**Background**

A home-appliance brand that sells online needs a robot vacuum with a mop pad, for homes with hard floors and low carpet. Most returns come from robots that get stuck, choke on hair or arrive damaged. The robot works with an existing dust station. It is a middle-priced product.

**Goals**

- Pass and turn between chair legs 400 mm apart; run under furniture with 110 mm of room.
- Weigh at most 4 kg.
- Drive at 0.3 m/s and clean for 50 minutes at full power.
- Cross door sills of 12 mm. The suction mouth follows floor that rises 4 mm or falls 2 mm.
- Hold 250 ml of dust and 180 ml of water, with no dripping at rest.
- Map rooms in the dark and stop before stairs.
- Notice an obstacle at 8 N or less, from ahead or from the side.
- Brush roller, filter and mop cloth come out without tools; battery and drive wheels need only a screwdriver.

**Constraints**

- 100,000 a year.
- The station gives 19 V, 1 A through two contacts that press up from below, 88 mm apart, about 50 mm behind the robot's front edge and 11 mm above the floor.
- Its suction nozzle closes on an upright opening of 40 x 26 mm, centred 38 mm above the floor.
- Household safety to IEC 60335-2-2; battery transport to UN 38.3.
- The packed robot survives a 0.8 m drop, and nothing opens when it lies on its back.
- The maker has moulding, tool-making and assembly halls. Its suppliers cover sheet metal, turned, cast and headed parts, springs, rubber, foam, textiles, electronics, motors and batteries.

# The design

**What the rooms ask of the body**

The chair legs set the outline. The robot turns about its drive axle, so the farthest hard point counts. The sill sets the belly, the wheels and the underside of the bumper. The heaviest case is 4 kg, or 39 N, on the two drive wheels while they climb.

| Choice | Taken | Alternative, and why it loses |
|---|---|---|
| Outline | Round, 348 mm wide | A square front of that width has corners 248 mm from the axle's middle: a 495 mm circle against 400 |
| Mapping | Laser scanner on top | A camera saves the 16 mm hood but needs light |
| Drive wheels | Sprung arms | The belly is 10 mm up. On a 12 mm sill it grounds, and fixed wheels hang |
| Roller | Floating housing | Fixed skids 2.8 mm above the floor strike a 4 mm rise |
| Water | Pump and check valve | A wick keeps wetting the floor at rest |

The deck is 83.6 mm high and the scanner's hood 99.5 mm. Hood and slider move back 2.5 mm onto a switch if a low rail catches them.

**Wheels that can hang 25 mm**

Each wheel sits on a trailing arm 54 mm long that swings 27°, a drop of 25 mm. A tension spring pulls with 11 N at 42 mm from the pivot, so the tyre gets 11 x 42 / 53.5 = 8.6 N. Two tyres give 17 N, less than the wheels carry, so the arms rest on their upper stops and mouldings set the ride height.

A 370-size motor drives through three spur stages: 4 x 4 x 3.45 = 55:1. At 85 rpm the 68 mm tyre runs at 0.3 m/s.

- Level running: 2 x 0.22 N m / 0.034 m = 13 N of rated push. With an assumed drag of 0.15 of the weight, 6 N is needed.
- Sill: the edge lies 26 mm ahead of the axle, so each wheel needs 19.6 N x 0.026 m = 0.51 N m. The peak is 0.95.
- Grip: the edge asks for friction of 26 / 22 = 1.2, more than smooth rubber gives. The tyre therefore has blocks 2.2 mm high that hook on the edge.
- Axle: the load acts 10 mm from the end of the 4 mm seat: 195 N mm / 6.3 mm³ = 31 MPa. Peak torque adds 950 / 12.6 = 76 MPa of shear: together 135 MPa, where even soft C10C yields near 180. The turning bend, doubled for the shoulder, is 62 MPa; the steel endures about 140.

Two sintered bushes carry the axle. A front caster with 9.5 mm of trail takes the rest. A 0.2 kg steel bar above it keeps an estimated 2 N on the caster with a full tank and no mop.

**A suction mouth that rides on the floor**

The roller's housing hinges 39 mm ahead of the roller. It swings 7.5° up and 3.5° down, which is 5.1 and 2.4 mm at the roller. A soft bellows with one deep fold joins it to the fixed bin bay.

The roller combines three V rows of tufts with three rubber blades. A 385-size motor and a 7.8:1 train turn it at 1,300 rpm with 0.06 N m, or 3.2 N at the tips. The housing weighs about 2 N, so hard-floor friction takes perhaps 1 N; carpet gets the rest. A ball bearing carries the idle end and a lugged coupling the other. Once the latched guard is off, the idle end tilts out.

One side brush at the front right sweeps wall dirt inward at 160 rpm. Its 0.035 N m gives 0.5 N at 65 mm. The matching seat on the left is capped.

**Dust, water and the station**

Dust bin and tank share one box that lifts out under the lid. Its section is about 45 cm². The tank is 5 cm wide: 0.22 l. The dust side is 10 cm wide: 0.45 l, less 0.13 l for the filter tray. Air passes the filter before the bought 25 W fan.

The pump drips into a trough over the mop, and five raised holes share the water out. The tank's valve opens at 3 kPa; 60 mm of water gives only 0.6 kPa.

The mop covers the rear underside, so the charging pads go at the front and the emptying port at the rear. The robot backs onto the nozzle, then turns round to charge. It cannot do both at once.

**Noticing a knock from the side**

The bumper spans 195°. Its guide pegs run in V-shaped windows, so a side knock also moves it back onto two switches. Its two springs give 3.2 N where the switches trip. On a 45° flank with friction of 0.3 that becomes about 6 N.

**Pieces and processes**

At 100,000 a year almost every plastic piece repays a mould. Shapes are drafted and parted so that few slides are needed.

| Pieces | Material | Process and what it asks |
|---|---|---|
| Chassis, top shell, bumper | PC-ABS | Moulded; one rear slide forms the shell's vents |
| Covers, arms, hubs, roller housing, guard, ducts, bay, bin | ABS | Moulded; slides only for cross holes and side openings |
| Lid, trim, hood, sensor windows | PC | Moulded |
| Gears | Acetal against PA6 | Moulded; unlike plastics in mesh |
| Caster body; caster roller | Acetal; PA6 | Moulded |
| Tyres, roller blades | TPE | Moulded over hub and core |
| Bellows | TPE | Moulded, blown off its core |
| Roller core | ABS | Sawn tube, drilled |
| Guard lip | EPDM | Extruded, cut to length |
| Seals; mop cloth | Foam; microfibre | Die-cut flat |
| Charging pads | Brass | Stamped, plated, tabs folded |
| Axles, caster stem | C10C steel | Cold-headed, knurled |
| Front weight | S235 steel | Sawn, drilled, zinc-plated |

Motors, fan, scanner, pump, valve, filter, sensors, switches, bearings and screws are bought.

**Power and leads**

Four 18650 cells give 14.4 V x 3.2 Ah = 46 Wh. The planned load is 45 W, so they last about 61 minutes. With every drive at its rating, 25 + 14 + 6 + 1.5 + 2 + 1 = 50 W, it is 55. One main board lies over the front half with most plugs along its edges. Leads to the wheel modules, roller motor, pack and top shell have slack loops. There is no separate stop button; the power key turns the robot off.

**Building and servicing**

1. Pads, sensors, caster, bumper switches and weight go into the chassis.
2. The roller housing and pump follow from above and the wheel modules from below, then side-brush drive, fan, bay and bin.
3. The main board is plugged in. The finished top shell goes on with eight screws from below.
4. Bumper, roller, guard, side brush, battery, hatch and mop come last.

A wheel module comes out from below on three screws and one plug; the battery hatch has four screws. The lid's ramped catch lets go at an estimated 8 N. Lid and bin weigh about 3 N dry and 5 N with a full tank.

**Check against the brief**

| Target | Verdict |
|---|---|
| 400 mm gap | Met: 348 mm wide; hard parts turn in 353 mm, and longer bristles bend |
| 110 mm height | Met: 99.5 mm |
| 4 kg | Met on an estimate of 3.3 kg; to be weighed |
| 0.3 m/s | Met: 85 rpm x 0.214 m = 0.30 m/s at rated torque, twice what level running needs |
| 50 minutes | To be tested: 55 to 61 by calculation, before the boards' own draw and the pack's ageing; cells of higher capacity if it falls short, as the well fits only this size |
| 12 mm sill | To be tested: the bumper clears it by 3.8 mm; the doubts are grip, and the caster body 7 mm, the side brush's hub 6 mm, the mop plate 4 mm, the chassis' trough under the roller's gears 3.6 mm and the guard's skids 2.8 mm up, which must ride over it or get longer ramps |
| Mouth +4 / -2 mm | Travel met, +5.1 / -2.4; whether the housing's weight stretches the bellows is to be tested, and the fold thinned if not; the chassis' fixed trough under the roller's gears, 3.6 mm up, strikes a 4 mm rise and needs a wall 0.5 mm thinner |
| 250 ml dust, 180 ml water | Met: about 320 and 220 ml |
| No dripping | To be tested: the valve holds the tank back, but some water stays in hose and trough; if that drips, the outlet needs a valve too |
| Mapping in the dark | Met by the laser |
| Stairs | To be tested: three sensors cover front and sides, none the rear, so it may reverse only over floor it has crossed; the stopping distance is to be worked out |
| 8 N touch | To be tested: 3.2 N ahead, about 6 N aside, before the switches' own force; softer springs if the sum passes 8 |
| Cleaning and service | Met by latches, dust lid and hook tape, and by screws from below; the side brush also needs a screwdriver |
| Hair, low carpet | To be tested: rings shield the roller's bearing and coupling from hair; the mop can't lift, so it must come off for carpet |
| Station | Open: pads 88 mm apart, 11.1 mm up, and port 41 x 27 mm at its mouth, for 40 x 26, all fit; charging at 0.9 A x 16.8 V takes 15 of the 19 W; but if nozzle and contacts lie on the same side, backing on runs the mop into the contacts, 11 mm high. Before release the buyer's drawing of the station must show the way clear, or mop and chassis must give the contacts room |
| On its back | To be tested: the catch's estimated 8 N against about 5 N |
| 0.8 m drop | To be tested: a shock can open the catch, so the packing, not drawn yet, must hold the lid |
| Safety, battery transport | To be tested to IEC 60335-2-2 and UN 38.3 |
| Middle price | Not costed: pieces, moulds and assembly must be priced before release |

The light caster load stays open: station contacts that together press up with over 2 N lift the front, so the buyer must state their force. More ballast would steady it, but add mass.

design.py (build123d, millimetres) builds the pieces and their assembly, and ends with product, the parts list, where each made piece names the folder of its shop programs. Its other words: bodies: what moves as one, the first standing still; joins: how the copies of a body hold; joints: a tree, each at 0 in the pose drawn; after: joints that move first; holds_by: the pair that keeps a setting, or hand, or load; stops: copies that meet at the end of a range; couples: gears, screws, belts and cables; followers: pushed along until they touch; rolls: how it runs on the floor; springs: their two ends; cables: drawn only; order: each copy with the way it comes from, and how far; show: about six seconds of the product at work; comes_out: pulls right out; along: threaded on before the wire is fixed; bends: pressed aside as the other moves; limbs: a latch, tab or flap that bends as part of its piece; yearly: how many are made in a year; spec: the ratings, loads, sizes and flows of such a product; turn: leaves its place by turning; drives: what moves each axis. Part 1 of 5:

FILE: design.py
"""Robot vacuum and mop. The front is toward -y, the robot's left is +x, the floor is z = 0."""

import math
from functools import cache
from typing import NamedTuple

from build123d import *


# Mouldings
DRAFT, DEEP_DRAFT = 1, 0.6
WALL, THIN, SHELL_WALL, RIB = 2.4, 1.8, 3, 1.5
SEAM = 0.25  # round hatches and lids
TIGHT, PACKING, GLUE = 0.05, 0.09, 0.06  # interference of press fits and of bristles in their holes, play of glued seats
PILOT = {2.2: 1.8, 2.6: 2.1, 2.9: 2.3}  # thread-forming screws
CLEAR = {2.2: 2.5, 2.6: 2.9, 2.9: 3.2}
BOSS_D, LEAD_IN = 5.6, 0.3

# Body
BODY_R, SIDE_R, FRONT_R = 170, 165.5, 162
BELLY, LEDGE = 10, 19  # heights
FLOOR, RIM = BELLY + WALL, LEDGE + WALL
CEILING, TRIM_R, TRIM_T = 77.6, 164, 3
DECK = CEILING + SHELL_WALL
TOP = DECK + TRIM_T
FRONT_FLAT_R, SIDE_FLAT_R, REAR_FLAT_R, LEDGE_R = 103, 138, 140, 152
REAR_RAMP = ((166, 17.5), (BODY_R, 20))
SIDE_START, REAR_START = 90.5, 101  # degrees from straight ahead
DECK_R, DECK_STEP, SKIRT_CUT = 158.5, 75.5, 68
WELLS = [(-68.5, -117), (68.5, -117), (-76.5, -20.5), (94.3, -17.5), (-153, 8.5), (153, 8.5), (-46, 152), (46, 152)]
WELL_D, WELL_SEAT, WELL_TOP, WELL_MOUTH = 7.4, 60, 62, 72
VENT_X, VENT_Z, VENT_PITCH, VENT_H, VENTS = (86, 110), 36, 4, 2.8, 5
FRONT_WALL_R, FRONT_WALL_TOP, FRONT_WALLS = 159.6, 53, [(6.6, 10.8), (19.6, 25.5), (32.5, 61), (83, 90)]  # between the bumper's fittings
CROSS_RIBS = [(17, 70, y) for y in (-91, -76, -60, -44, -29)] + [(-156, -93, 50)]  # x from, x to, y
LONG_RIBS = [(x, -98, -12) for x in (26, 44, 70)] + [(x, -146, -104) for x in (-62, 62)]  # x, y from, y to

# Bumper
BUMPER_R, BUMPER_IN_R, BUMPER_HALF, BUMPER_TRAVEL = 172.3, 169.4, 97.5, 3.5
BUMPER_MID, BUMPER_SEAM, BUMPER_TOP, BUMPER_SWAY = 26, 54, 78.2, 2.6
BAND_R, BAND_END = 174, -2
STRIP_R, STRIP_IN_R, STRIP_BOTTOM, STRIP_TOP, STRIP_SEAT = 171.2, 159.5, 15.8, 18.8, 17.4
STRIP_SCREW_R, STRIP_SCREW_ANGLES = 166.7, (10, 31, 56.7, 86)
STRIP_HOLE_D = 2.9  # wide, as strip and bumper shrink unlike along their arc
STRIP_NOTCHES = [(0, 6, 166.5), (46, 7, 164.5), (-46, 7, 164.5), (76, 6.5, 166), (-76, 6.5, 166)]  # angle, half width, radius
GUIDE_PEG, GUIDE_PEG_D, BUMPER_STOP_X = (160.6, 16), 3.6, (52, 62)
BUMPER_SPRING_X, BUMPER_SPRING_Y, BUMPER_SPRING_D, BUMPER_SPRING_LENGTH = 78, -146, 6, 16
PUSHER_X, PUSHER_Y, BUMPER_SWITCH_Z = 46, -154, 23.2
SWITCH_SIZE, SWITCH_HOLES, SWITCH_TIP_X = (12.8, 6.5, 5.8), [(-3.25, 1.5), (3.25, 1.5)], 8
LEVER_HINGE, LEVER_FREE, LEVER_PRESSED, LEVER_SWING = (-5.3, -2.7), 8.5, 5, 15  # its tip from the switch's middle; it trips half way

# Underside fittings
CLIFFS, CLIFF_R, CLIFF_SIZE, CLIFF_TOP = (0, 76.3, -76.3), 156, (27, 9), 25
PAD_X, PAD_Y, PAD_SIZE, PAD_SEAT, PAD_T, PAD_LEG_W = 44, -122, (22, 14), 11.5, 0.4, 6
PAD_WALL, PAD_TAB = 2, 3
SOUND_HOLE, SOUND_HOLE_D = (-46, -102.5), 10
SPEAKER, SPEAKER_D, SPEAKER_Z = (-46.5, -101), 20, 22
HATCH_BOX, HATCH_TOP, HATCH_SEAT = (-71.7, 16, -100, -14.5), 14.2, 12.4
HATCH_SCREWS = [(-58.5, -21.5), (-40, -87.5), (2.5, -21.5), (8.5, -87.5)]
LABEL_BOX, LABEL_DEPTH, DIMPLE, DIMPLE_D, END_STEP = (-69, 12, -83, -26), 0.25, (154, -18), 2.3, (158, 170, 23.5, 31)
BATTERY_WELL, BATTERY_RIB_Y, BATTERY_ROOF = (-59.5, 13.2, -81, -26), -41.5, 52  # the pack lies ahead of the ribs, its lead behind them
CELL_D, PACK_LENGTH, BATTERY_PAD = 18.9, 70, (30, 30, 3)  # over the sleeve; foam takes up +-1 in length and +-0.5 in height
BATTERY_AT = (BATTERY_WELL[1] - 0.5 - PACK_LENGTH / 2, (BATTERY_WELL[2] + BATTERY_RIB_Y) / 2, BATTERY_ROOF - CELL_D)
WEIGHT_SIZE, WEIGHT_Y, WEIGHT_SCREW_X = (104, 16, 16), -138, 48  # keeps 2 N on the caster with a full tank and no mop

# Caster
CASTER_Y, SOCKET_D, SOCKET_ROOF, STEM_SEAT = -124, 50, 36, 47
SWIVEL_R, SWIVEL_BOTTOM, SWIVEL_TOP, FORK_ROOF = 23.4, 7, 29.3, 27.5
TRAIL, CASTER_R, CASTER_W = 9.5, 13, 24
STEM_D, STEM_TOP, GROOVE_D, RING_WIRE = 5, 49.5, 4, 0.5


class Train(NamedTuple):
    """Three spur stages from a motor to an output, each a step further from the motor's face."""

    stages: tuple  # module, pinion teeth, wheel teeth, the pinion's profile shift
    faces: tuple
    output: tuple
    headings: tuple  # from the output back to each shaft in turn
    screws: float  # the motor's two tapped holes, apart
    shaft_d: float
    boss: tuple  # the motor's front bearing: diameter, height, and the land that sets the motor back from the gears
    pin: float  # the gear pins' length
    pin_starts: tuple
    first_boss: float = 0  # the first pin's seat stands this far out of the motor's wall, into a recess of its gear

    @property
    def centres(self):
        spots = [self.output]
        for (module, pinion, wheel, _), angle in zip(self.stages[::-1], self.headings):
            spots.insert(0, step(spots[0], module * (pinion + wheel) / 2, angle))
        return spots

    @property
    def motor_holes(self):
        return [step(self.centres[0], self.screws / 2, self.headings[2] + side) for side in (90, -90)]

    def level(self, stage):
        return CASE_WALL + GEAR_GAP * (stage + 1) + sum(self.faces[:stage])

    @property
    def depth(self):
        return self.level(3)


def step(start, length, angle):
    return start[0] + length * math.cos(math.radians(angle)), start[1] + length * math.sin(math.radians(angle))


def ahead(radius, angle):
    """A point at an angle from straight ahead, toward the robot's left."""
    return step((0, 0), radius, angle - 90)


def both(*points):
    return [(side * x, y) for x, y in points for side in (1, -1)]


def swung(point, centre, angle):
    """A point turned about a centre."""
    return step(centre, math.dist(point, centre), math.degrees(math.atan2(point[1] - centre[1], point[0] - centre[0])) + angle)


# Gears
CASE_WALL, GEAR_GAP, BACKLASH, PIN_D, GEAR_BORE, GEAR_HUB_D = 2, 0.35, 0.1, 2, 2.15, 4.4
PIN_BOSS_D, PIN_FLOOR, PIN_SPARE = 4.6, 0.7, 0.6  # a pin's slip hole is this much deeper than the pin, which may be 0.5 too long
WHEEL_CAN, ROLLER_CAN, BRUSH_CAN = (24.4, 30.8), (27.7, 38), (32, 19.5)  # the motors' diameter and length
SHAFT_FLAT, OUTPUT_D, OUTPUT_PIN_D, SQUARE = 0.5, 6.4, 4.2, 4.4

# Drive wheels; side views are (y, z)
AXLE, TYRE_X, TYRE_W, TYRE_R, TREAD_R, HUB_R, BLOCKS = (4, 34), 103, 18.5, 34, 31.8, 28.5, 20
AXLE_D, JOURNAL_D, HUB_SEAT, HUB_END, BUSH_WALL, INNER_BUSH, OUTER_BUSH, BUSH_FLANGE = 4, 5, 9.2, 19.2, 1.5, 4, 3, 1  # the bushes by their lengths
WHEEL_TRAIN = Train(((0.6, 11, 44, 0.35), (0.6, 11, 44, 0.35), (0.7, 11, 38, 0.35)), (2.2, 2.9, 6), AXLE, (168, 168, 168), 17, 2, (6.4, 1.6, 0), 16, (PIN_FLOOR, PIN_FLOOR), 1.3)  # 55 to 1
ARM_X, ARM_R = 122.5, 16
ARM_SEAM = ARM_X + WHEEL_TRAIN.depth
ARM_OUT = ARM_SEAM + CASE_WALL
PIVOT, PIVOT_D, PIVOT_LOBE_R, DROP = (-49.5, 27), 4, 6, 27
PIVOT_STOP = (1.2, 6)  # the chassis' rib at the pivot pin's outer end
ARM_SCREWS, ARM_RIB = [(-50.5, 56), (-22, 22.8), (21.5, 34)], (1, 4.5, 17.2, 19)
SPRING_EYE, SPRING_EYE_R, SPRING_POST, SPRING_X, WHEEL_SPRING_D = (-56.5, 69), 3.5, (21, 69.5), 135.2, 7
WHEEL_OPENING = [(100, -34.5, 2), (121, -34.5), (121, -45.5, 1), (143.7, -45.5), (143.7, 27, 2), (126.2, 27, 3), (126.2, 44, 3), (100, 44, 5)]
COVER_OUTLINE = [(73.7, -69.5, 9), (144, -69.5, 2), (151, -52.5), (143.7, -52.5), (143.7, -22), (73.7, -22, 12)]
COVER_SCREWS = [(81, -63, 15), (95, -27, 15), (145.3, -58, 21.6)]  # x, y, seat
PLINTH, PLINTH_TOP, EAR_TOP = 23.4, 25.2, 28.2
HOUSING_ROOM = [(101.8, -62.5, 2), (140, -62.5, 2), (140, -55), (141.9, -53), (141.9, 25.3, 2), (124.4, 25.3, 3), (124.4, 40.2, 3), (101.8, 40.2, 3)]
HOUSING_SCREWS, HOUSING_WALL, HOUSING_ROOF, HUMP_FRONT, HUMP_TOP = [(108, -66.6), (132, -66.6)], 1.5, 62, -18.5, 72
ROOF_TOP = HOUSING_ROOF + HOUSING_WALL
TRIP_PEG, TRIP_PEG_D, TRIP_PEG_END = (-59.8, 67.5), 3.4, 126.5  # on the arm; it trips the drop switch at 23 of the wheel's 25 mm
DROP_SWITCH = (TRIP_PEG_END + 3 - SWITCH_TIP_X, swung(TRIP_PEG, PIVOT, -DROP)[0] + TRIP_PEG_D / 2 + LEVER_PRESSED + 0.4)

# Side brush
BRUSH, DISH_Z, DISH_FLOOR_R, DISH_R, CAP_D = (-104.5, -93), 17, 20, 34, 25.5
BRUSH_R, BRUSH_ANGLE, BRUSH_DROOP, BRUSH_HUB_R, BUNDLE_D = 65, -82.5, 15, 12.5, 2.6
BUNDLE_ROOT, BUNDLE_SOCKET = (11.5, 11.8), 6.5  # radius and height; depth
BRUSH_TRAIN = Train(((0.5, 12, 38, 0.3),) * 3, (2.6, 2.8, 3), BRUSH, (45, -20, -90), 16, 2, (6.4, 1.6, 0), 12, (0.5, 2.2))  # 32 to 1
BRUSH_MOTOR_Z, BRUSH_CASE_R, BRUSH_EARS = 35, 12.3, [(-115, -79.5), (-103, -110)]
BRUSH_SEAM, BRUSH_SQUARE, BRUSH_SCREW_SEAT = BRUSH_MOTOR_Z - CASE_WALL, (10.8, 16), 9

# Main roller; side views are (y, z)
ROLLER, ROLLER_R, CORE_R, CORE_HALF, CORE_BORE = (32, 19), 19, 9, 72, 6
TUFT_PITCH, TUFTS_A_SIDE, TUFT_APEX, TUFT_TWIST, TUFT_D, TUFT_DEPTH = 5, 13, 26, 1.8, 2.5, 4.5  # twist: degrees a mm
TUFT_PRESS = 0.3  # the bristles are this much longer than the roller is high
BLADE_APEX, BLADE_TWIST, BLADE_T, BLADE_NOTCH = 47, 0.58, 1.5, (24, 28.5)
ROLLER_TRAIN = Train(((0.6, 13, 31, 0.25), (0.6, 15, 29, 0.15), (0.6, 16, 27, 0.1)), (2.6, 2.8, 3), ROLLER, (139, 139, 139), 16, 2.3, (10, 2.5, 0.8), 12, (0, 2))  # 7.8 to 1
ROLLER_CASE_X, IDLE_WALL_X, BLOCK_X, BLOCK_SIZE = -82.5, 76, 78.2, 15
ROLLER_SEAM = ROLLER_CASE_X - ROLLER_TRAIN.depth
ROLLER_EARS = [step(ROLLER_TRAIN.centres[2], 14.4, 49), step(ROLLER_TRAIN.centres[1], 14.4, 229)]
COUPLING_X, COUPLING_HALF, COUPLING_HUB_R, COUPLING_R, LUGS, LUG_W, ROLLER_TILT = -77.3, 3, 4.4, 7.6, 8, 2.2, 7  # the idle end is swung down to take the roller out
FLOAT_PIVOT, SAG, FLOAT, FLOAT_ARM_X = (-7, 22), -3.5, 7.5, (28, 32)  # the roller lies on the floor, and follows it 2.4 down and 5 up
SADDLE_X, SADDLE_SCREW_Y, SADDLE_PEG_Y, SADDLE_TOP, SAG_STOP_X = 34.2, -13.8, -3.4, 23.6, (66, 74)
HOOD_R, HOOD_FOOT, HOOD_DECK = 20.6, 13, 15
SPOUT, SPOUT_TOP, CUFF, FOLD_REACH = (-20, 20, 43, 55), 42, 2.1, 10
GUARD_BOX, GUARD_BOTTOM, MOUTH = (-90, 90, 6, 70), 4, (-76, 74, 13.5, 47)
SKID_X, SKID_W, SKID_Y = (-83.3, 81.5), 5, (22, 61)
LATCH_X, LATCH_WINDOW, LATCH_Y, LATCH_W, LATCH_TOP, BARB = (-52.5, 45.5), 29, 63.5, 22, 25, 0.6
GUARD_HOOK_X, GUARD_CATCH = (-58, 58), 22

# Bin, tank and air path
BIN_BOX, BIN_NOSE, BIN_CORNER, BIN_BOTTOM, BIN_TOP, BIN_LID_TOP = (-78, 78, 25, 143), 5, 14, 13.4, 73, 75.3
PARTITION_X, PARTITION_T, DIRECTOR = -25.4, 2.2, 0.3
SHELF, SHELF_END, SHELF_SEAL, SLOPE = 52, 63, 2, 0.5
BIN_SHELF = SHELF + 2 + SHELF_SEAL
DUST_LID, DUST_AXIS, DUST_HINGES, DUST_OPEN, HINGE_ROOM = (74.4, 77.3), (22.2, BIN_TOP), (-10, 62), 100, 5.5
DUST_LATCH_X, DUST_LATCH_W, DUST_CATCH, DUST_RELEASE = 30, 11, 60, 4.5
BAY_GAP, BAY_BOTTOM, BAY_TOP, BALCONY, DUCT_TOP = 0.7, 22, 76, 58, 71.5
BAY_SCREWS, BAY_LUG, BIN_LIFT = [(95, 30), (-95, 53), *both((60, 149.5))], 3, 70
OUTLET, GASKET_X, GASKET_T = (88, 126, 62.5, 70.4), 80.8, 4  # y and z of the bin's outlet
TRAY_X, TRAY_Y, TRAY_BOTTOM, FOAM_T, FOAM_PRESSED = 74.1, 84, 50, 2, 1.4
FILTER_Z, FILTER_T = TRAY_BOTTOM + 1.5 + FOAM_PRESSED, 9
PORT, COLLAR, COLLAR_END = (-17, 17, 28, 46), (-20.2, 20.2, 24.5, 54.5), 150.5  # x and z
PORT_START, PORT_WALL, PORT_END_R, PORT_SEAL_T, RECEIVER_SIZE = COLLAR_END + 2, 3, BODY_R - 0.4, 3, (26, 12, 7)
FLAP_AXIS, FLAP_OPEN, FLAP_COIL_X = (145, 51), 60, 17.8
FLAP_WIRE, FLAP_COIL_R, FLAP_PITCH, FLAP_COILS, FLAP_LEGS, FLAP_HEADINGS = 0.3, 1.4, 0.35, 5, (12, 4), (84, 70)
FILLER, FILLER_D, VALVE, GRIPS = (-52, 116), 16, (-68, 57.5), [(10, 70), (45, 70)]
SPIGOT_D, SPIGOT_LENGTH, O_RING, O_RING_Z = 6, 6.5, (4, 1.5), -4.4
FAN, FAN_R, FAN_SCROLL, FAN_NOZZLE = (112, 76), 28, (33, 56), (85, 106, 108)
FAN_EARS, FAN_POST, FAN_INLET_D, SLEEVE_D, SLEEVE_LENGTH = [(139, 55), (117, 110), (95.3, 47)], 31.3, 26, 4, 5.4
DUCT_END_R = BODY_R - SHELL_WALL - 0.8
LID_AXIS, LID_OPEN, TRUNNION_D, LID_GAP = (15, 76), 100, 4.4, 0.9
CATCH_Y, CATCH_Z, CATCH_W = 150, 69, 14  # the lid's catch
TAB_W, FINGER_Y, FINGER_FLOOR = 32, 156, 70  # the lid's tab, and the hollow under it
MAGNET_D, MAGNET_T, BIN_MAGNET, MOP_MAGNET, HALL_SIZE = 6, 3, (-71, 42), (-92, 88), (12, 7, 3)

# Mop
MOP_R, MOP_HALF, MOP_FRONT, MOP_NOTCH, CLOTH_T = 172.5, 141, 45, (92.5, 71), 4
CLOTH_FREE, WEIRS = 4.6, range(-80, 81, 40)
PLATE_TOP, MOP_HOOKS, MOP_CATCH, TROUGH_Y = 6.7, both((124, 57), (90, 113)), 17.5, 101
TAPES, TAPE_SIZE, TAPE_T = [(-112, 76), (112, 76), (-45, 135), (45, 135)], (40, 20), 0.8
PUMP, PUMP_POSTS, PUMP_SEAT, DRIP = (-100, 72, 32.5), [(-116, 85), (-108, 59)], 24, (-106, TROUGH_Y)
HOSE_D, HOSE_BORE, HOSE_BEND, NIPPLE_D, NIPPLE_BARB_D, NIPPLE_BORE = 6, 4, 11, 4.3, 4.8, 2.4

# Scanner and boards
SCANNER, SCANNER_MOTOR, SCANNER_SEAT, SCANNER_TOP, HOOD_TOP = (0, -58), (0, -6), 70, 95, 99.5
SCANNER_SCREWS = [step(SCANNER, 41, angle) for angle in (0, 180, 240, 300)]
PILLARS, PILLAR_D, SLIDER_PEG_D, SLIDER_Z, HOOD_TRAVEL = [step(SCANNER, 34.4, angle) for angle in (90, 210, 330)], 6.4, 4.8, CEILING - 1.7, 2.5
HOOD_SPRING, HOOD_SWITCH = (-34, -36, CEILING - 3.2), (41, -29.5)
BOARD_T = 1.6
MAIN_BOARD, MAIN_BOARD_Z, MAIN_BOARD_SCREWS = (-68, 68, -107, -17), 56, [*HATCH_SCREWS[:2], (62, -21.5), (62, -101)]
FRONT_BOARD, FRONT_BOARD_Z, FRONT_BOARD_SCREWS, FRONT_PLUG = (-34, 34, -155, -117), 60, both((28, -134)), (0, -121.5)
BUTTONS, BUTTON_D, KEY_HEIGHT, KEY_ROOT_X, KEY_STRIP = both((11, -134)), 14, 5, 22.5, CEILING - 2.6
KEY_SEAT_D, KEY_SLOT = 7.2, 8  # the seats of the buttons' collars, and the length of the right collar's slot
KEY_BODY, KEY_PLUNGER_D, KEY_TRAVEL, KEY_GAP, KEY_LEGS = 3.5, 3.5, 0.35, 0.25, both((3.25, 2.25), (3.25, -2.25))
WALL_SENSOR, WALL_SENSOR_SEAT, WALL_SENSOR_PEG = (150, -58), 66, 7  # radius and angle
PLUGS = {  # on the main board: x, y, turn
    "left wheel": (63, -50, 90), "hood": (63, -64, 90), "left cliff": (63, -75, 90), "fan": (63, -33, 90),
    "right wheel": (-63, -50, 90), "rear receivers": (-63, -64.5, 90), "right cliff": (-63, -75, 90), "wall": (-63, -87, 90),
    "side brush": (-63, -99, 90), "pump": (-63, -33, 90), "roller": (-47, -22, 0), "bin": (-37, -22, 0), "mop": (-27, -22, 0), "scanner": (51, -22, 0),
    "speaker": (-50, -102, 0), "right bumper": (-39, -102, 0), "pads": (-28, -102, 0), "front board": (0, -102, 0),
    "front cliff": (20, -102, 0), "left bumper": (42, -102, 0), "battery": (-16, -32.5, 0),
}

X, Y, Z = Vector(1, 0, 0), Vector(0, 1, 0), Vector(0, 0, 1)
SIDE = Plane.YZ  # sketches are (y, z), levels are x
REAR = Plane((0, 0, 0), x_dir=(-1, 0, 0), z_dir=(0, 1, 0))  # sketches are (-x, z), levels are y


# ---------------------------------------------------------------- sketches and features


def outline(*corners):
    """A polygon; a third number rounds that corner."""
    with BuildSketch() as sketch:
        Polygon(*[corner[:2] for corner in corners], align=None)
        for u, v, *radius in corners:
            if radius and radius[0]:
                fillet(sketch.vertices().sort_by_distance((u, v, 0))[0], radius[0])
    return sketch.sketch


def rect(u0, u1, v0, v1, r=0, grow=0):
    u0, u1, v0, v1, r = min(u0, u1) - grow, max(u0, u1) + grow, min(v0, v1) - grow, max(v0, v1) + grow, r and r + grow
    return outline((u0, v0, r), (u1, v0, r), (u1, v1, r), (u0, v1, r))


def patches(width, height, *centres, r=0):
    with BuildSketch() as sketch, Locations(*centres or [(0, 0)]):
        RectangleRounded(width, height, r) if r else Rectangle(width, height)
    return sketch.sketch


def discs(d, *centres):
    with BuildSketch() as sketch, Locations(*[centre[:2] for centre in centres] or [(0, 0)]):
        Circle(d / 2)
    return sketch.sketch


def rings(outer_d, inner_d, *centres):
    return discs(outer_d, *centres) - discs(inner_d, *centres)


def wrap(*circles):
    """A belt drawn round circles (u, v, radius) that are listed anticlockwise."""
    pairs = list(zip(circles, circles[1:] + circles[:1]))
    normals = [math.degrees(math.atan2(b[1] - a[1], b[0] - a[0]) - math.acos((a[2] - b[2]) / math.dist(a[:2], b[:2]))) for a, b in pairs]
    with BuildSketch() as sketch:
        with BuildLine():
            for (a, b), normal, following in zip(pairs, normals, normals[1:] + normals[:1]):
                Line(step(a, a[2], normal), step(b, b[2], normal))
                CenterArc(b[:2], b[2], normal, (following - normal) % 360)
        make_face()
    return sketch.sketch


def oval(length, width):
    return wrap(((width - length) / 2, 0, width / 2), ((length - width) / 2, 0, width / 2))


def grown(sketch, by):
    with BuildSketch() as bigger:
        add(sketch)
        offset(amount=by, kind=Kind.INTERSECTION)
    return bigger.sketch


def sector(start, end):
    """A wedge from the robot's centre, between two angles from straight ahead."""
    return outline((0, 0), *[ahead(260, start + (end - start) * k / 4) for k in range(5)])


def teeth(module, count, shift):
    """A 20 degree involute wheel with round roots and a tooth on +x."""
    angle, pitch_r = math.radians(20), module * count / 2
    base_r, tip_r, root_r = pitch_r * math.cos(angle), pitch_r + module * (1 + shift), pitch_r - module * (1.25 - shift)
    foot_r = max(base_r, root_r + 0.3 * module)
    involute = lambda a: math.tan(a) - a
    half = lambda r: math.degrees((math.pi / 2 + 2 * shift * math.tan(angle) - BACKLASH) / count + involute(angle) - involute(math.acos(base_r / r)))
    flank = lambda at, side: [step((0, 0), r, at + side * half(r)) for r in (foot_r, 0.55 * foot_r + 0.45 * tip_r, tip_r)]
    edges = []
    for at in (360 * k / count for k in range(count)):
        rising, falling = flank(at, -1), flank(at, 1)[::-1]
        root = falling[2], step((0, 0), root_r, at + 180 / count), flank(at + 360 / count, -1)[0]
        edges += [Edge.make_three_point_arc(*rising), Edge.make_line(rising[2], falling[0]), Edge.make_three_point_arc(*falling), Edge.make_three_point_arc(*root)]
    return Sketch() + Face(Wire(edges))


def drafted(sketch, start, end, angle=DRAFT, on=Plane.XY):
    """A sketch extruded from one level to another, narrowing by its draft as it goes."""
    base, way, solids = on.offset(start), on.z_dir * math.copysign(1, end - start), []
    for face in sketch.faces():
        with BuildPart() as block:
            extrude(base * face, amount=abs(end - start), dir=way)
            if angle:
                draft([f for f in block.faces() if abs(f.normal_at().dot(way)) < 0.5], Plane(base.origin, z_dir=way), angle)
        solids += block.solids()
    return Part(Compound(solids).wrapped)


def pad(sketch, start, end, angle=DRAFT, on=Plane.XY):
    add(drafted(sketch, start, end, angle, on))


def pocket(sketch, start, end, angle=DRAFT, on=Plane.XY):
    add(drafted(sketch, start, end, angle, on), mode=Mode.SUBTRACT)


def trim(sketch, start, end, angle=DRAFT, on=Plane.XY):
    add(drafted(sketch, start, end, angle, on), mode=Mode.INTERSECT)


def bore(d, start, end, *centres, on=Plane.XY):
    pocket(discs(d, *centres), start, end, 0, on)


def cored(d, mouth, end, *centres, on=Plane.XY):
    """A deep hole with draft, of this size 4 in from its mouth."""
    pocket(discs(d + 0.08, *centres), mouth, end, DEEP_DRAFT, on)


def lead_in(d, mouth, way, *centres, on=Plane.XY):
    """A chamfer at the mouth of a hole that runs this way from it."""
    pocket(discs(d + 2 * LEAD_IN, *centres), mouth, mouth + way * (LEAD_IN + 0.1), 45, on)


def lathed(*profile, arc=360):
    """A profile of (radius, z) corners revolved about z, evenly to both sides of straight ahead."""
    with BuildPart() as body:
        revolve(Rot(0, 0, -90 - arc / 2) * Plane.XZ.location * outline(*profile), Axis.Z, arc)
    return body.part


def nipple(length):
    """A barbed spigot for a hose, along z."""
    r = NIPPLE_D / 2
    return lathed((0, 0), (r, 0), (r, length - 3.3), (NIPPLE_BARB_D / 2, length - 3), (r - 0.3, length), (0, length))


def mirrored(shape):
    with BuildPart() as other:
        mirror(shape, Plane.YZ)
    return other.part


def seat(on, centre, level, way=1, angle=0):
    """The place of a piece whose z runs along (1) or against (-1) a plane's normal."""
    return on.location * Pos(*centre[:2], level) * Rot(0, 0, angle) * Rot(0 if way > 0 else 180, 0, 0)


def upright(centres, level):
    return [Pos(*centre[:2], level) for centre in centres]


def inverted(centres, level):
    return [seat(Plane.XY, centre, level, -1) for centre in centres]


# ---------------------------------------------------------------- chassis and its covers

STRIP_SCREWS = both(*[ahead(STRIP_SCREW_R, angle) for angle in STRIP_SCREW_ANGLES])
CLIFF_PLACES = [Rot(0, 0, angle) * Pos(0, -CLIFF_R) for angle in CLIFFS]
CLIFF_HOLE = (CLIFF_SIZE[0] - 2.2, CLIFF_SIZE[1] - 2.2)
PADS = both((PAD_X, PAD_Y))
BUMPER_SWITCHES = both((PUSHER_X - SWITCH_TIP_X, PUSHER_Y + LEVER_FREE + 0.2))
SADDLE_SCREWS = both((SADDLE_X, SADDLE_SCREW_Y))
WEIGHT_SCREWS, WEIGHT_Z = both((WEIGHT_SCREW_X, WEIGHT_Y)), SOCKET_ROOF + WALL
TROUGH_END, DECK_RELIEF = -97.4, (GUARD_BOX[0] - 0.8, GUARD_BOX[1] + 0.8, -0.5, 10)


def pair(sketch):
    """A sketch on the left with its mirror image on the right."""
    return sketch + sketch.mirror(Plane.YZ)


def at_cliffs(sketch):
    return Sketch() + [place * sketch for place in CLIFF_PLACES]


def trough(grow):
    """The side view of the roller's gear case at its lowest."""
    return roller_case_plan(grow).rotate(Axis((*FLOAT_PIVOT, 0), Z), SAG) & rect(0, 60, 0, RIM + 1)


def sway(x, y, r):
    """The room of a peg that goes with the bumper: straight back, or aside and back along a 45 degree flank, so that a knock on a flank trips the switches too."""
    corners = [(0, 0), (BUMPER_SWAY, BUMPER_SWAY), (BUMPER_SWAY, BUMPER_TRAVEL), (-BUMPER_SWAY, BUMPER_TRAVEL), (-BUMPER_SWAY, BUMPER_SWAY)]
    return wrap(*[(x + u, y + v, r) for u, v in corners])


@cache
def belly(lift=0):
    """All that lies above the underside or, lifted by a wall, above the floor."""
    low, far = BELLY - 1, 200
    ramp = lambda flat_r: [(flat_r - (LEDGE_R - flat_r) / (LEDGE - BELLY), low), (LEDGE_R, LEDGE), (far, LEDGE), (far, low)]
    side_end = REAR_START + (0.7 if lift else 0)
    with BuildPart() as body:
        add(lathed((0, BELLY), (REAR_FLAT_R, BELLY), REAR_RAMP[0], (BODY_R + 2, REAR_RAMP[1][1] + 1.2), (BODY_R + 2, DECK), (0, DECK)))
        add(lathed(*ramp(SIDE_FLAT_R)) & drafted(sector(-side_end, side_end), LEDGE + 0.5, low - 1, -15), mode=Mode.SUBTRACT)
        add(lathed(*ramp(FRONT_FLAT_R), arc=2 * math.degrees(math.atan2(-BRUSH[0], -BRUSH[1]))), mode=Mode.SUBTRACT)
        with Locations(*both(BRUSH)):  # side brush dishes
            add(lathed((0, DISH_Z), (DISH_FLOOR_R - 2.5, DISH_Z), (DISH_FLOOR_R + 2.5, LEDGE + 0.6), (0, LEDGE + 0.6)))
            add(lathed((0, DISH_Z), (DISH_FLOOR_R + 2, DISH_Z, 9), (DISH_R + 1.5, low), (0, low)), mode=Mode.SUBTRACT)
    return body.part.moved(Pos(0, 0, lift))


def underside():
    """The belly with what stands proud of it."""
    mounds = pair(rect(27, 61, -150, -111, 6)) + wrap((0, CASTER_Y, 26.6), (0, -150, 16))
    with BuildPart() as body:
        add(lathed((FRONT_FLAT_R + 5, BELLY + 0.1), (LEDGE_R - 0.6, LEDGE - 0.9), (LEDGE_R - 0.6, RIM), (FRONT_FLAT_R + 5, RIM), arc=80))
        trim(mounds, BELLY, RIM, 0)
        add(belly())
        pad(patches(PAD_SIZE[0] + 7, PAD_SIZE[1] + 6, *PADS, r=4), PAD_SEAT, RIM, -10)
        pad(trough(2) & rect(0, 60, 0, FLOOR), GUARD_BOX[0], TROUGH_END - 2, 0, SIDE)  # under the roller's gear
        pad(discs(4.4, DRIP), FLOOR, PLATE_TOP + 2)
    return body.part


def caster_scoop():
    return Pos(0, CASTER_Y) * lathed((0, BELLY - 1), (SOCKET_D / 2 + 4, BELLY - 1), (SOCKET_D / 2 - 1, BELLY + 2.5), (0, BELLY + 2.5))


def hatch_plan(grow=0):
    return rect(*HATCH_BOX, r=2, grow=grow) & discs(2 * (FRONT_FLAT_R - 0.6 + grow))


def body_plan(front_r, grow=0):
    """Round, and set back at the front and the sides for the bumper."""
    turn = math.degrees(grow / BODY_R)
    return discs(2 * (front_r + grow)) + (discs(2 * (BODY_R + grow)) & sector(REAR_START - turn, 360 - REAR_START + turn))


def make_chassis():
    plan = body_plan(FRONT_R) + (discs(2 * SIDE_R) & sector(SIDE_START, 360 - SIDE_START)) + at_cliffs(oval(CLIFF_SIZE[0] + 5, CLIFF_SIZE[1] + 5))
    plan -= [sway(x, y, 3.1) for x, y in STRIP_SCREWS]
    plan += pair(rect(*BUMPER_STOP_X, -175, -140)) & discs(2 * BUMPER_IN_R + 0.08, (0, BUMPER_TRAVEL))  # these take a knock on the bumper
    wheel_bay = grown(outline(*COVER_OUTLINE) + outline(*WHEEL_OPENING), SEAM)
    ears = rect(HOUSING_SCREWS[0][0] - 3.6, HOUSING_SCREWS[1][0] + 3.6, -72, -60)
    way_up = grown(outline(*HOUSING_ROOM), HOUSING_WALL + SEAM) + ((rect(83, 105, -58.5, -31.3, 2) + ears) & grown(wheel_bay, -0.3))
    spring_seat = lambda half, front, back: pair(outline(*[(BUMPER_SPRING_X + side * (half + flare), spring_y + y) for side, flare, y in ((1, 1, front), (1, 0, back), (-1, 0, back), (-1, 1, front))]))
    plug_x, plug_y, _ = PLUGS["battery"]
    spring_y = BUMPER_SPRING_Y + BUMPER_SPRING_LENGTH
    root, lip_r = BELLY - 2, BODY_R - SHELL_WALL - 0.2
    ribs = Sketch() + [rect(x0, x1, y - RIB / 2, y + RIB / 2) for x0, x1, y in CROSS_RIBS] + [rect(x - RIB / 2, x + RIB / 2, y0, y1) for x, y0, y1 in LONG_RIBS]
    with BuildPart() as chassis:
        pad(plan, 0, RIM, 0)
        add(belly(WALL), mode=Mode.SUBTRACT)
        # what stands on the floor
        pad(rings(2 * lip_r, 2 * lip_r - 3.8) & pair(sector(REAR_START + 2, 170)), root, RIM + 3, DEEP_DRAFT)
        pad(rings(2 * FRONT_WALL_R, 2 * FRONT_WALL_R - 2 * WALL - 0.4) & pair(Sketch() + [sector(*span) for span in FRONT_WALLS]), DISH_Z, FRONT_WALL_TOP, DEEP_DRAFT)
        pad((bay_plan(THIN) - bay_plan(-0.3)) & rect(-100, 100, TRAY_Y, 200), root, BAY_BOTTOM - 0.1, DEEP_DRAFT)
        pad(hatch_plan(2), root, HATCH_TOP + 2.2)
        pad(rect(*BATTERY_WELL, r=2, grow=2.2), root, BATTERY_ROOF + THIN, DEEP_DRAFT)
        pad(pair(grown(wheel_bay, HOUSING_WALL)), root, PLINTH_TOP, DEEP_DRAFT)
        pad(discs(WELL_D + 3.4, *WELLS), root, WELL_MOUTH, DEEP_DRAFT)
        pad(discs(SOCKET_D + 4.4, (0, CASTER_Y)), root, SOCKET_ROOF + WALL)
        pad(discs(STEM_D + 4.6, (0, CASTER_Y)), SOCKET_ROOF, STEM_SEAT)
        pad(at_cliffs(oval(CLIFF_SIZE[0] + 1, CLIFF_SIZE[1] + 1)), LEDGE + 1, CLIFF_TOP - 0.2)
        pad(rings(SPEAKER_D + 3.8, SPEAKER_D - 2.4, SPEAKER), root, SPEAKER_Z + 3)
        pad(discs(SOUND_HOLE_D + 2.8, SOUND_HOLE), root, SPEAKER_Z - 5, 0)
        pad(ribs, RIM + 2, root, -DEEP_DRAFT)
        pad(pair(rect(49, 51, 90, 124)), root, BIN_BOTTOM)  # the bin's rails
        pad(pair(rect(SADDLE_X - 1.8, SADDLE_X + 1.8, SADDLE_SCREW_Y, SADDLE_PEG_Y + 2)), root, SADDLE_TOP, DEEP_DRAFT)
        pad(discs(1.8, *both((SADDLE_X, SADDLE_PEG_Y))), SADDLE_TOP, SADDLE_TOP + 1.8, 3)  # these keep the caps from turning
        pad(patches(14.6, 7, *MOP_HOOKS, r=1), root, MOP_CATCH)
        add(Pos(*DRIP, BELLY) * nipple(WALL + 8.5))
        pad(spring_seat(5, -5.8, 2), root, BUMPER_MID + 4, DEEP_DRAFT)
        pocket(spring_seat(3.3, -7, 0), RIM + 1, BUMPER_MID + 5, -DEEP_DRAFT)
        pad(patches(12, 3.6, *[(x, y + SWITCH_HOLES[0][1]) for x, y in BUMPER_SWITCHES]), root, BUMPER_SWITCH_Z, DEEP_DRAFT)
        pad(discs(2, *[(x + u, y + v) for x, y in BUMPER_SWITCHES for u, v in SWITCH_HOLES]), RIM, BUMPER_SWITCH_Z + 3, 0)
        posts = [(HATCH_SCREWS[2:], HATCH_TOP + 8), (MAIN_BOARD_SCREWS, MAIN_BOARD_Z), (SADDLE_SCREWS, SADDLE_TOP), (BAY_SCREWS, BALCONY),
                 (BRUSH_EARS, BRUSH_SEAM - 2), (PUMP_POSTS, PUMP_SEAT), (both(COVER_SCREWS[2][:2]), PLINTH + 7)]
        add([drafted(discs(BOSS_D - 0.2, *spots), top, root, -DEEP_DRAFT) for spots, top in posts])
        pad(patches(4, BOSS_D - 0.6, (BAY_SCREWS[0][0] + 2, BAY_SCREWS[0][1])), PLINTH_TOP, root, -DEEP_DRAFT)  # webs from posts to the walls beside them
        for (x, y), half, wall_y in zip(HATCH_SCREWS, (2.2, RIB / 2), (BATTERY_WELL[3] + 1, BATTERY_WELL[2] - 1)):
            pad(rect(x - half, x + half, y, wall_y), BATTERY_ROOF, root, -DEEP_DRAFT)
        pad(discs(BOSS_D + 0.8, *FAN_EARS), FAN_POST, root, -DEEP_DRAFT)
        pad(discs(BOSS_D + 0.4, *WEIGHT_SCREWS), WEIGHT_Z, root, -DEEP_DRAFT)
        add(underside(), mode=Mode.INTERSECT)
        # wheel bays
        pocket(pair(wheel_bay), BELLY - 0.5, PLINTH, DEEP_DRAFT)
        pocket(pair(way_up), PLINTH - 1, PLINTH_TOP + 0.1, 0)
        pad(patches(*PIVOT_STOP, *both((HOUSING_OUT + PIN_SPARE + PIVOT_STOP[0] / 2, PIVOT[0]))), PLINTH_TOP, PIVOT[1] + PIVOT_D / 2, DEEP_DRAFT)  # these keep the arms' pivot pins in
        pad(discs(BOSS_D + 0.4, *both(*[screw[:2] for screw in COVER_SCREWS[:2]])), PLINTH + 1, COVER_SCREWS[0][2] + THIN)
        # battery well, caster socket, deep screws, roller opening
        pocket(hatch_plan(SEAM), BELLY - 0.5, HATCH_TOP)
        pocket(rect(*BATTERY_WELL, r=1) - patches(14, RIB, *[(x, BATTERY_RIB_Y + RIB / 2) for x in BATTERY_WELL[:2]]), HATCH_TOP - 1, BATTERY_ROOF, DEEP_DRAFT)
        pocket(rect(plug_x - 8.5, plug_x + 8.5, plug_y - 9.5, plug_y + 5.8, 1), BATTERY_ROOF - 1, BATTERY_ROOF + 3, 0)  # for a JST VH plug, with room to press its latch
        pocket(discs(SOCKET_D, (0, CASTER_Y)), BELLY - 0.5, SOCKET_ROOF)
        add(caster_scoop(), mode=Mode.SUBTRACT)
        bore(STEM_D + 0.2, SOCKET_ROOF - 1, STEM_TOP, (0, CASTER_Y))
        pocket(discs(STEM_D + 1, (0, CASTER_Y)), SOCKET_ROOF, SOCKET_ROOF + 1, 25)  # leads the grip ring in
        pocket(discs(WELL_D, *WELLS), BELLY - 0.5, WELL_SEAT, DEEP_DRAFT)
        bore(CLEAR[2.9], WELL_SEAT - 1, WELL_TOP + 1, *WELLS)
        pocket(discs(6.8, *WELLS), WELL_TOP, WELL_MOUTH + 1, -DEEP_DRAFT)  # the top shell's bosses seat in these, where no lead can lie
        lead_in(7.1, WELL_MOUTH, -1, *WELLS)
        pocket(rect(*GUARD_BOX, r=1, grow=0.8), 0, FLOOR + 1, 0)
        pocket(rect(*DECK_RELIEF), FLOOR + 1, FLOOR - 0.6, 0)
        pocket(trough(0.4), GUARD_BOX[0], TROUGH_END, 0, SIDE)
        pocket(pair(rect(SADDLE_X - 3, SADDLE_X + 3, FLOAT_PIVOT[0] - 1.6, FLOAT_PIVOT[0] + 1.6)), SADDLE_TOP + 1, FLOAT_PIVOT[1], 0)
        bore(3.2, -SADDLE_X - 3, SADDLE_X + 3, FLOAT_PIVOT, on=SIDE)
        # seats and ways for the fittings
        bore(CAP_D, DISH_Z - 1, DISH_Z + 1.2, *both(BRUSH))
        bore(11, DISH_Z, RIM + 1, *both(BRUSH))
        pocket(at_cliffs(oval(CLIFF_SIZE[0] + 0.3, CLIFF_SIZE[1] + 0.3)), LEDGE, LEDGE - 2, -3)
        pocket(at_cliffs(oval(*CLIFF_HOLE)), LEDGE - 1, LEDGE + 3, 0)
        pocket(at_cliffs(oval(*CLIFF_HOLE)), LEDGE + 3, CLIFF_TOP, -DRAFT)
        bore(SPEAKER_D, SPEAKER_Z, SPEAKER_Z + 4, SPEAKER)
        pocket(discs(SOUND_HOLE_D, SOUND_HOLE), BELLY - 1, SPEAKER_Z, DEEP_DRAFT)
        pocket(patches(PAD_SIZE[0] + 3, PAD_SIZE[1] + 2, *PADS, r=2), PAD_SEAT + PAD_WALL, SPEAKER_Z + 4, -3)
        pocket(patches(1.4, PAD_LEG_W + 0.6, *[(x + side * (PAD_SIZE[0] / 2 - 0.5), y) for x, y in PADS for side in (1, -1)]), BELLY, FLOOR + 2, 0)
        pocket(patches(11, 3.2, *MOP_HOOKS), MOP_CATCH + 0.1, BELLY - 1, -DRAFT)
        pocket(pair(sway(GUIDE_PEG[0], GUIDE_PEG[1] + 0.2, GUIDE_PEG_D / 2 + 0.2)), LEDGE - 1, RIM + 1, 0)
        pocket(pair(rect(*END_STEP)), LEDGE - 1, LEDGE + 0.8, 0)
        bore(DIMPLE_D, LEDGE - 1, LEDGE + 1.2, *both(DIMPLE))
        cored(NIPPLE_BORE, PLATE_TOP, RIM, DRIP)
        pilots = [(HATCH_SCREWS, HATCH_TOP, HATCH_TOP + 12), (MAIN_BOARD_SCREWS, MAIN_BOARD_Z, MAIN_BOARD_Z - 14), (SADDLE_SCREWS, SADDLE_TOP, HATCH_TOP + 1.6),
                  (BAY_SCREWS, BALCONY, BALCONY - 14), (BRUSH_EARS, BRUSH_SEAM - 2, RIM - 1), (FAN_EARS, FAN_POST, RIM - 2), (PUMP_POSTS, PUMP_SEAT, FLOOR + 2),
                  (both(*[screw[:2] for screw in COVER_SCREWS[:2]]), FLOOR + 3, PLINTH + 8), (both(COVER_SCREWS[2][:2]), PLINTH - 0.1, PLINTH + 8)]
        for spots, mouth, end in pilots:
            cored(PILOT[2.6], mouth, end, *spots)
        cored(PILOT[2.9], WEIGHT_Z, RIM, *WEIGHT_SCREWS)
    return chassis.part


def make_front_weight():
    length, width, height = WEIGHT_SIZE
    with BuildPart() as bar:
        pad(patches(length, width), 0, height, 0)
        bore(CLEAR[2.9], 0, height, *both((WEIGHT_SCREW_X, 0)))
    return bar.part


def make_battery_hatch():
    with BuildPart() as hatch:
        pad(hatch_plan(), BELLY + 2.2, BELLY, 0)
        pad((hatch_plan(-0.3) - hatch_plan(-1.7) - rect(-22, 20, -110, -92)) + discs(8.6, *HATCH_SCREWS), BELLY + 2.2, HATCH_TOP, 0)
        pocket(rect(*LABEL_BOX, r=2) & discs(2 * FRONT_FLAT_R - 6.6), BELLY - 1, BELLY + LABEL_DEPTH, 0)
        pocket(discs(SOCKET_D + 1, (0, CASTER_Y)), BELLY - 1, HATCH_TOP + 1, 0)
        add(caster_scoop(), mode=Mode.SUBTRACT)
        bore(5.8, BELLY - 1, HATCH_SEAT, *HATCH_SCREWS)
        bore(CLEAR[2.6], BELLY, HATCH_TOP + 1, *HATCH_SCREWS)
    return hatch.part


def make_battery_pad():
    """Two lie on the hatch and one on the pack's end, each squeezed by a third.."""
    with BuildPart() as foam:
        pad(patches(*BATTERY_PAD[:2], r=3), 0, BATTERY_PAD[2], 0)
    return foam.part


PIVOT_LENGTH, HOUSING_OUT = 26, HOUSING_ROOM[3][0] + HOUSING_WALL
PIVOT_FOOT = HOUSING_OUT - PIVOT_LENGTH


def cover_plan():
    return outline(*COVER_OUTLINE) - outline(*WHEEL_OPENING)


def arm_plan(grow=0):
    return wrap((*PIVOT, PIVOT_LOBE_R + grow), (*AXLE, ARM_R + grow), (*WHEEL_TRAIN.centres[0], ARM_R + grow))


@cache
def make_left_wheel_cover():
    edge_y = WHEEL_OPENING[2][1]
    dropped = arm_plan().rotate(Axis((*PIVOT, 0), Z), -DROP)
    stop_z = (dropped & rect(edge_y - 1, edge_y, 0, DECK)).bounding_box().min.Y
    lug = wrap((PIVOT[0], BELLY, 4), (*PIVOT, 3.7))
    gusset = outline((PIVOT[0] - 2.5, BELLY), (PIVOT[0] - 2.5, PLINTH_TOP - 0.4), (-60, RIM + 0.5), (-63, RIM + 0.5), (-63, BELLY))
    with BuildPart() as cover:
        pad(cover_plan(), 0, RIM, 0)
        add(belly(2.2), mode=Mode.SUBTRACT)
        add([drafted(discs(8.4, screw), screw[2] + THIN, 0, -DRAFT) for screw in COVER_SCREWS])
        for x0, x1 in ((PIVOT_FOOT - 1.2, ARM_X - 0.3), (ARM_OUT + 0.3, ARM_OUT + 2.7)):  # the pivot's lugs
            add(drafted(lug, x0, x1, 0, SIDE) & drafted(rect(x0, x1, -70, 0), BELLY, PIVOT[1] + 5, DEEP_DRAFT))
        for x0, x1 in ((ARM_X - 2.6, ARM_X - 0.6), (ARM_OUT + 0.5, ARM_OUT + 2.2)):  # their gussets and ribs
            add(drafted(gusset, x0, x1, 0, SIDE) & drafted(rect(x0, x1, -70, 0), BELLY, PIVOT[1] + 5, DEEP_DRAFT))
        pad(rect(86, ARM_OUT + 2, -64, -62) + rect(96.5, 98.5, -63, -29.5) + rect(97, ARM_X - 3, PIVOT[0] - 1, PIVOT[0] + 1), BELLY, RIM + 1, DEEP_DRAFT)
        pad(rect(TYRE_X, ARM_OUT, -64, -62), BELLY, PLINTH_TOP, DEEP_DRAFT)  # the wheel housing stands on this and is screwed to the posts
        pad(Sketch() + [wrap((x, y, BOSS_D / 2 - 0.2), (x, y + 3.6, BOSS_D / 2 - 0.2)) & rect(0, 200, -80, -63) for x, y in HOUSING_SCREWS], PLINTH_TOP, BELLY, -DEEP_DRAFT)
        pad(rect(ARM_X + 1, ARM_OUT - 1, edge_y - 2.2, edge_y), BELLY, stop_z, DEEP_DRAFT)  # the arm drops onto this
        trim(cover_plan(), 0, DECK, 0)
        add(belly(), mode=Mode.INTERSECT)
        add([drafted(discs(5.4, screw), screw[2], 0, -DRAFT) for screw in COVER_SCREWS], mode=Mode.SUBTRACT)
        bore(CLEAR[2.6], 0, DECK, *COVER_SCREWS)
        cored(PILOT[2.6], PLINTH_TOP, LEDGE + 0.4, *HOUSING_SCREWS)
        bore(PIVOT_D - TIGHT, PIVOT_FOOT, ARM_OUT + 5, PIVOT, on=SIDE)
    return cover.part


def make_right_wheel_cover():
    return mirrored(make_left_wheel_cover())


def make_blank_cap():
    with BuildPart() as cap:
        add(lathed((0, 0), (CAP_D / 2 - 0.3, 0), (CAP_D / 2 - 0.3, 1.2), (5.5 - GLUE / 2, 1.2), (5.5 - GLUE / 2, 3.4), (5.1, 3.9), (4.1, 3.9), (4.1, 1.2), (0, 1.2)))
    return cap.part


def make_cliff_window():
    length, width = CLIFF_HOLE
    with BuildPart() as window:
        pad(oval(*CLIFF_SIZE), 0, -1.5, 0)
        pad(oval(length - GLUE, width - GLUE), 0, 3, 0)
        pocket(oval(length - 2.4, width - 2.4), 3, 0, 0)
        pocket(oval(length - 2.4, width - 1.4) - patches(1.4, width), -1.5, -1.1, 0)  # one pane for the emitter, one for the receiver
    return window.part

def pad_section(folded):
    """The charging pad seen from its end: a face, two legs, and tabs that are bent over inside."""
    half, t, top = PAD_SIZE[0] / 2, PAD_T, PAD_WALL
    if folded:
        tip = half - 2 * t - PAD_TAB
        side = [(half, -t, 2 * t), (half, top + t, 2 * t), (tip, top + t), (tip, top), (half - t, top, t), (half - t, 0, t)]
    else:
        tip = top - t + math.pi / 2 * 1.5 * t + PAD_TAB
        side = [(half, -t, 2 * t), (half, tip), (half - t, tip), (half - t, 0, t)]
    return outline(*side, *[(-u, *rest) for u, *rest in side[::-1]])


def charging_pad(folded):
    with BuildPart() as contact:
        pad(pad_section(folded), -PAD_LEG_W / 2, PAD_LEG_W / 2, 0, REAR)
        pad(patches(PAD_SIZE[0] - 4 * PAD_T - 0.8, PAD_SIZE[1], r=0.8), 0, -PAD_T, 0)
    return contact.part


def make_charging_pad():
    return charging_pad(folded=True)


# ---------------------------------------------------------------- top shell, lid, scanner hood, buttons


def bay_plan(grow=0):
    """The bin's outline with room for its hinges, its latch and its emptying collar."""
    _, x1, y0, y1 = BIN_BOX
    half = DUST_LATCH_X + DUST_LATCH_W / 2 + 0.7
    corners = [(x1, y0 - HINGE_ROOM, BIN_NOSE), (x1, y1, BIN_CORNER), (half, y1), (half, COLLAR_END + 0.2, 0.8)]
    return grown(outline(*corners, *[(-u, *rest) for u, *rest in corners[::-1]]), BAY_GAP + grow)


def lid_plan(front, grow=0):
    return bay_plan(1.7 + grow) + rect(BIN_BOX[0] - BAY_GAP - 1.7 - grow, BIN_BOX[1] + BAY_GAP + 1.7 + grow, front, 60)


def lid_tab(grow=0):
    return rect(-TAB_W / 2, TAB_W / 2, COLLAR_END, BODY_R, grow=grow)


def vents():
    return pair(Sketch() + [rect(*VENT_X, VENT_Z + k * VENT_PITCH, VENT_Z + k * VENT_PITCH + VENT_H, 0.8) for k in range(VENTS)])


def shell_openings():
    """The exhaust vents, formed by one slide from the rear."""
    return drafted(vents(), 118, 147, -DEEP_DRAFT, REAR)


PORT_TOP = COLLAR[3] - 3 + PORT_WALL


def port_notch():
    """The shell comes down over the emptying duct and the receivers on it."""
    steps = ((COLLAR[1] + PORT_WALL + 0.8, PORT_TOP + 0.5), (RECEIVER_SIZE[0] / 2 + 0.8, PORT_TOP + RECEIVER_SIZE[2] + 0.5))
    wide, high = [drafted(rect(-half, half, BODY_R - 10, BODY_R + 5), RIM - 1, top, DEEP_DRAFT) for half, top in steps]
    return wide + high


WALL_SENSOR_AT, WALL_PEG_AT = ahead(*WALL_SENSOR), ahead(WALL_SENSOR[0] - WALL_SENSOR_PEG, WALL_SENSOR[1])
LID_EDGE = LID_AXIS[0] - (TOP - LID_AXIS[1]) * math.tan(math.radians(LID_OPEN / 2))  # the open lid leans on this edge


def make_top_shell():
    foot, edge = RIM + 0.1, DECK_R - SHELL_WALL
    shoulder = lambda inset: lathed((0, 0), (BODY_R + 0.6 - inset, 0), (BODY_R + 0.6 - inset, DECK - 5 - inset / 2), (BODY_R - 4 - inset / 2, DECK - inset, 5), (0, DECK - inset))
    finger = lambda grow: rect(-TAB_W / 2 - 1, TAB_W / 2 + 1, FINGER_Y, BODY_R + 9, 2, grow)
    spring_x, spring_y = HOOD_SPRING[0], HOOD_SPRING[1] + BUMPER_SPRING_LENGTH
    with BuildPart() as room:
        pad(body_plan(SIDE_R, -SHELL_WALL), foot - 1, DECK, DEEP_DRAFT)
        add(shoulder(SHELL_WALL), mode=Mode.INTERSECT)
        pocket(rings(400, 2 * edge) & sector(-REAR_START - 1, REAR_START + 1), DECK, DECK_STEP - SHELL_WALL)
        pocket(finger(WALL), DECK, FINGER_FLOOR - WALL)
    with BuildPart() as shell:
        pad(body_plan(SIDE_R), foot, DECK + 1, DEEP_DRAFT)
        add(shoulder(0), mode=Mode.INTERSECT)
        pocket(rings(400, 2 * DECK_R) & sector(0.5 - REAR_START, REAR_START - 0.5), DECK + 1, DECK_STEP)  # the bumper's lip lies here
        add(room.part, mode=Mode.SUBTRACT)
        pocket(sector(-SIDE_START, SIDE_START), foot - 1, SKIRT_CUT)
        bosses = [(WELLS, WELL_TOP, 2.9), (SCANNER_SCREWS, SCANNER_SEAT, 2.6),
                  (FRONT_BOARD_SCREWS, FRONT_BOARD_Z + BOARD_T, 2.6), ([WALL_SENSOR_AT], WALL_SENSOR_SEAT, 2.6)]
        add([drafted(discs(2.2 * d, *spots), end, CEILING + 0.5, -DEEP_DRAFT) for spots, end, d in bosses])
        pad(discs(KEY_SEAT_D, *FRONT_BOARD_SCREWS), CEILING + 0.5, CEILING - 3, 0)  # these locate the buttons
        pad(pair(rect(50, 134, -78.7, -77.2) + rect(50, 51.5, -146, 4) + rect(88, 160, 42.3, 43.8) + rect(50, 112, -108.7, -107.2) + rect(50, 146, -48.7, -47.2)), CEILING + 0.5, CEILING - 2.9, 0)
        pad(discs(3.2, WALL_PEG_AT), WALL_SENSOR_SEAT, CEILING + 0.5, -DEEP_DRAFT)
        pad(discs(2, WALL_PEG_AT), WALL_SENSOR_SEAT, WALL_SENSOR_SEAT - 2, 3)  # aims the wall sensor
        pad(discs(2, *[(HOOD_SWITCH[0] + u, HOOD_SWITCH[1] + v) for u, v in SWITCH_HOLES]), CEILING + 0.5, CEILING - 3, 0)
        pad(rect(spring_x - 5, spring_x + 5, spring_y - 5, spring_y + 1.8) - rect(spring_x - 3.2, spring_x + 3.2, spring_y - 6, spring_y), CEILING + 0.5, HOOD_SPRING[2] - 3, DEEP_DRAFT)
        pocket(finger(0), DECK + 1, FINGER_FLOOR)
        for spots, end, d in bosses:
            cored(PILOT[d], end, CEILING + 0.4, *spots)
        pocket(lid_plan(LID_EDGE, SEAM), CEILING - 0.1, DECK + 1, 0)
        pocket(patches(7, TRUNNION_D + 0.6, *both((BIN_BOX[1] + 5, LID_AXIS[0]))), CEILING - 0.1, LID_AXIS[1] + TRUNNION_D / 2 + 0.15, 0)  # over the lid's trunnions
        pocket(discs(58.6, SCANNER), CEILING - 0.1, DECK + 2, -DRAFT)
        bore(BUTTON_D + 1, CEILING - 1, DECK + 1, *BUTTONS)
        pocket(Sketch() + [wrap((x, y + 0.15, SLIDER_PEG_D / 2 + 0.15), (x, y + HOOD_TRAVEL - 0.15, SLIDER_PEG_D / 2 + 0.15)) for x, y in PILLARS], CEILING - 0.1, DECK + 1, 0)
        add([shell_openings(), port_notch()], mode=Mode.SUBTRACT)
    return shell.part


def make_trim_plate():
    with BuildPart() as plate:
        add(lathed((0, DECK), (TRIM_R, DECK), (TRIM_R - 0.1, TOP, 1.6), (0, TOP)))
        pad(rings(88, 84, SCANNER), TOP - 1, TOP + 0.8, 3)
        pocket(lid_plan(LID_EDGE, SEAM) + lid_tab(SEAM), DECK, TOP, 0)
        pocket(discs(82, SCANNER), DECK, TOP + 1, -DRAFT)
        bore(BUTTON_D + 1, DECK, TOP, *BUTTONS)
    return plate.part


def make_lid():
    y, z = LID_AXIS
    half = BIN_BOX[1] + BAY_GAP + 1.7
    curl = lambda r: outline((y - r, z - 1), (y - r, z + r, r - 0.01), (BODY_R, z + r), (BODY_R, z - 1))
    with BuildPart() as lid:
        pad(lid_plan(0), z, TOP + 1)
        trim(curl(TOP - z), -100, 100, 0, SIDE)
        add(drafted(lid_plan(0, -WALL), z - 1, TOP) & drafted(curl(TOP - z - TRIM_T), -100, 100, 0, SIDE), mode=Mode.SUBTRACT)
        pocket(bin_plan(LID_GAP), z - 1, TOP - TRIM_T)  # the rim comes down round the dust lid
        pad(pair(rect(25, 25 + RIB, y - 3, BIN_BOX[3] + 0.5)) + patches(2 * half - 2, RIB, (0, 52), (0, 86), (0, 120)), TOP - TRIM_T + 0.5, z + 1.5, 0)
        add(lathed((0, DECK), (TRIM_R, DECK), (TRIM_R - 0.1, TOP, 1.6), (0, TOP)) & drafted(lid_tab(), DECK, TOP))  # a finger goes under this
        for side in (1, -1):
            pad(discs(TRUNNION_D, LID_AXIS), side * (half - 2), side * (half + 4.6), 0, SIDE)
        pocket(rect(-CATCH_W / 2 - 1, CATCH_W / 2 + 1, CATCH_Y, BODY_R), z - 1, TOP - TRIM_T, 0)
        pad(rect(-CATCH_W / 2, CATCH_W / 2, CATCH_Y - 1.2, CATCH_Y), TOP - TRIM_T, CATCH_Z - 4.7, DEEP_DRAFT)
        edge = COLLAR_END + 0.1 + BAY_GAP
        pad(outline((CATCH_Y - 0.5, CATCH_Z + edge - CATCH_Y + 0.5), (edge + BARB, CATCH_Z - BARB), (edge + BARB, CATCH_Z - 1.3), (CATCH_Y - 0.5, CATCH_Z - 4.5)), 1 - CATCH_W / 2, CATCH_W / 2 - 1, 0, SIDE)
    return lid.part


def make_scanner_hood():
    rim = SCANNER_TOP - 1
    with BuildPart() as hood:
        with Locations(SCANNER):
            add(lathed((36.2, rim), (38.2, rim), (38.1, HOOD_TOP, 2.5), (31, HOOD_TOP), (30.5, HOOD_TOP - 0.4), (0, HOOD_TOP - 0.4), (0, HOOD_TOP - 2.4), (36.1, HOOD_TOP - 2.4, 0.8)))
        pad(discs(PILLAR_D, *PILLARS), DECK + 0.1, HOOD_TOP - 2, -DEEP_DRAFT)
        cored(PILOT[2.6], DECK + 0.1, HOOD_TOP - 2.6, *PILLARS)
    return hood.part
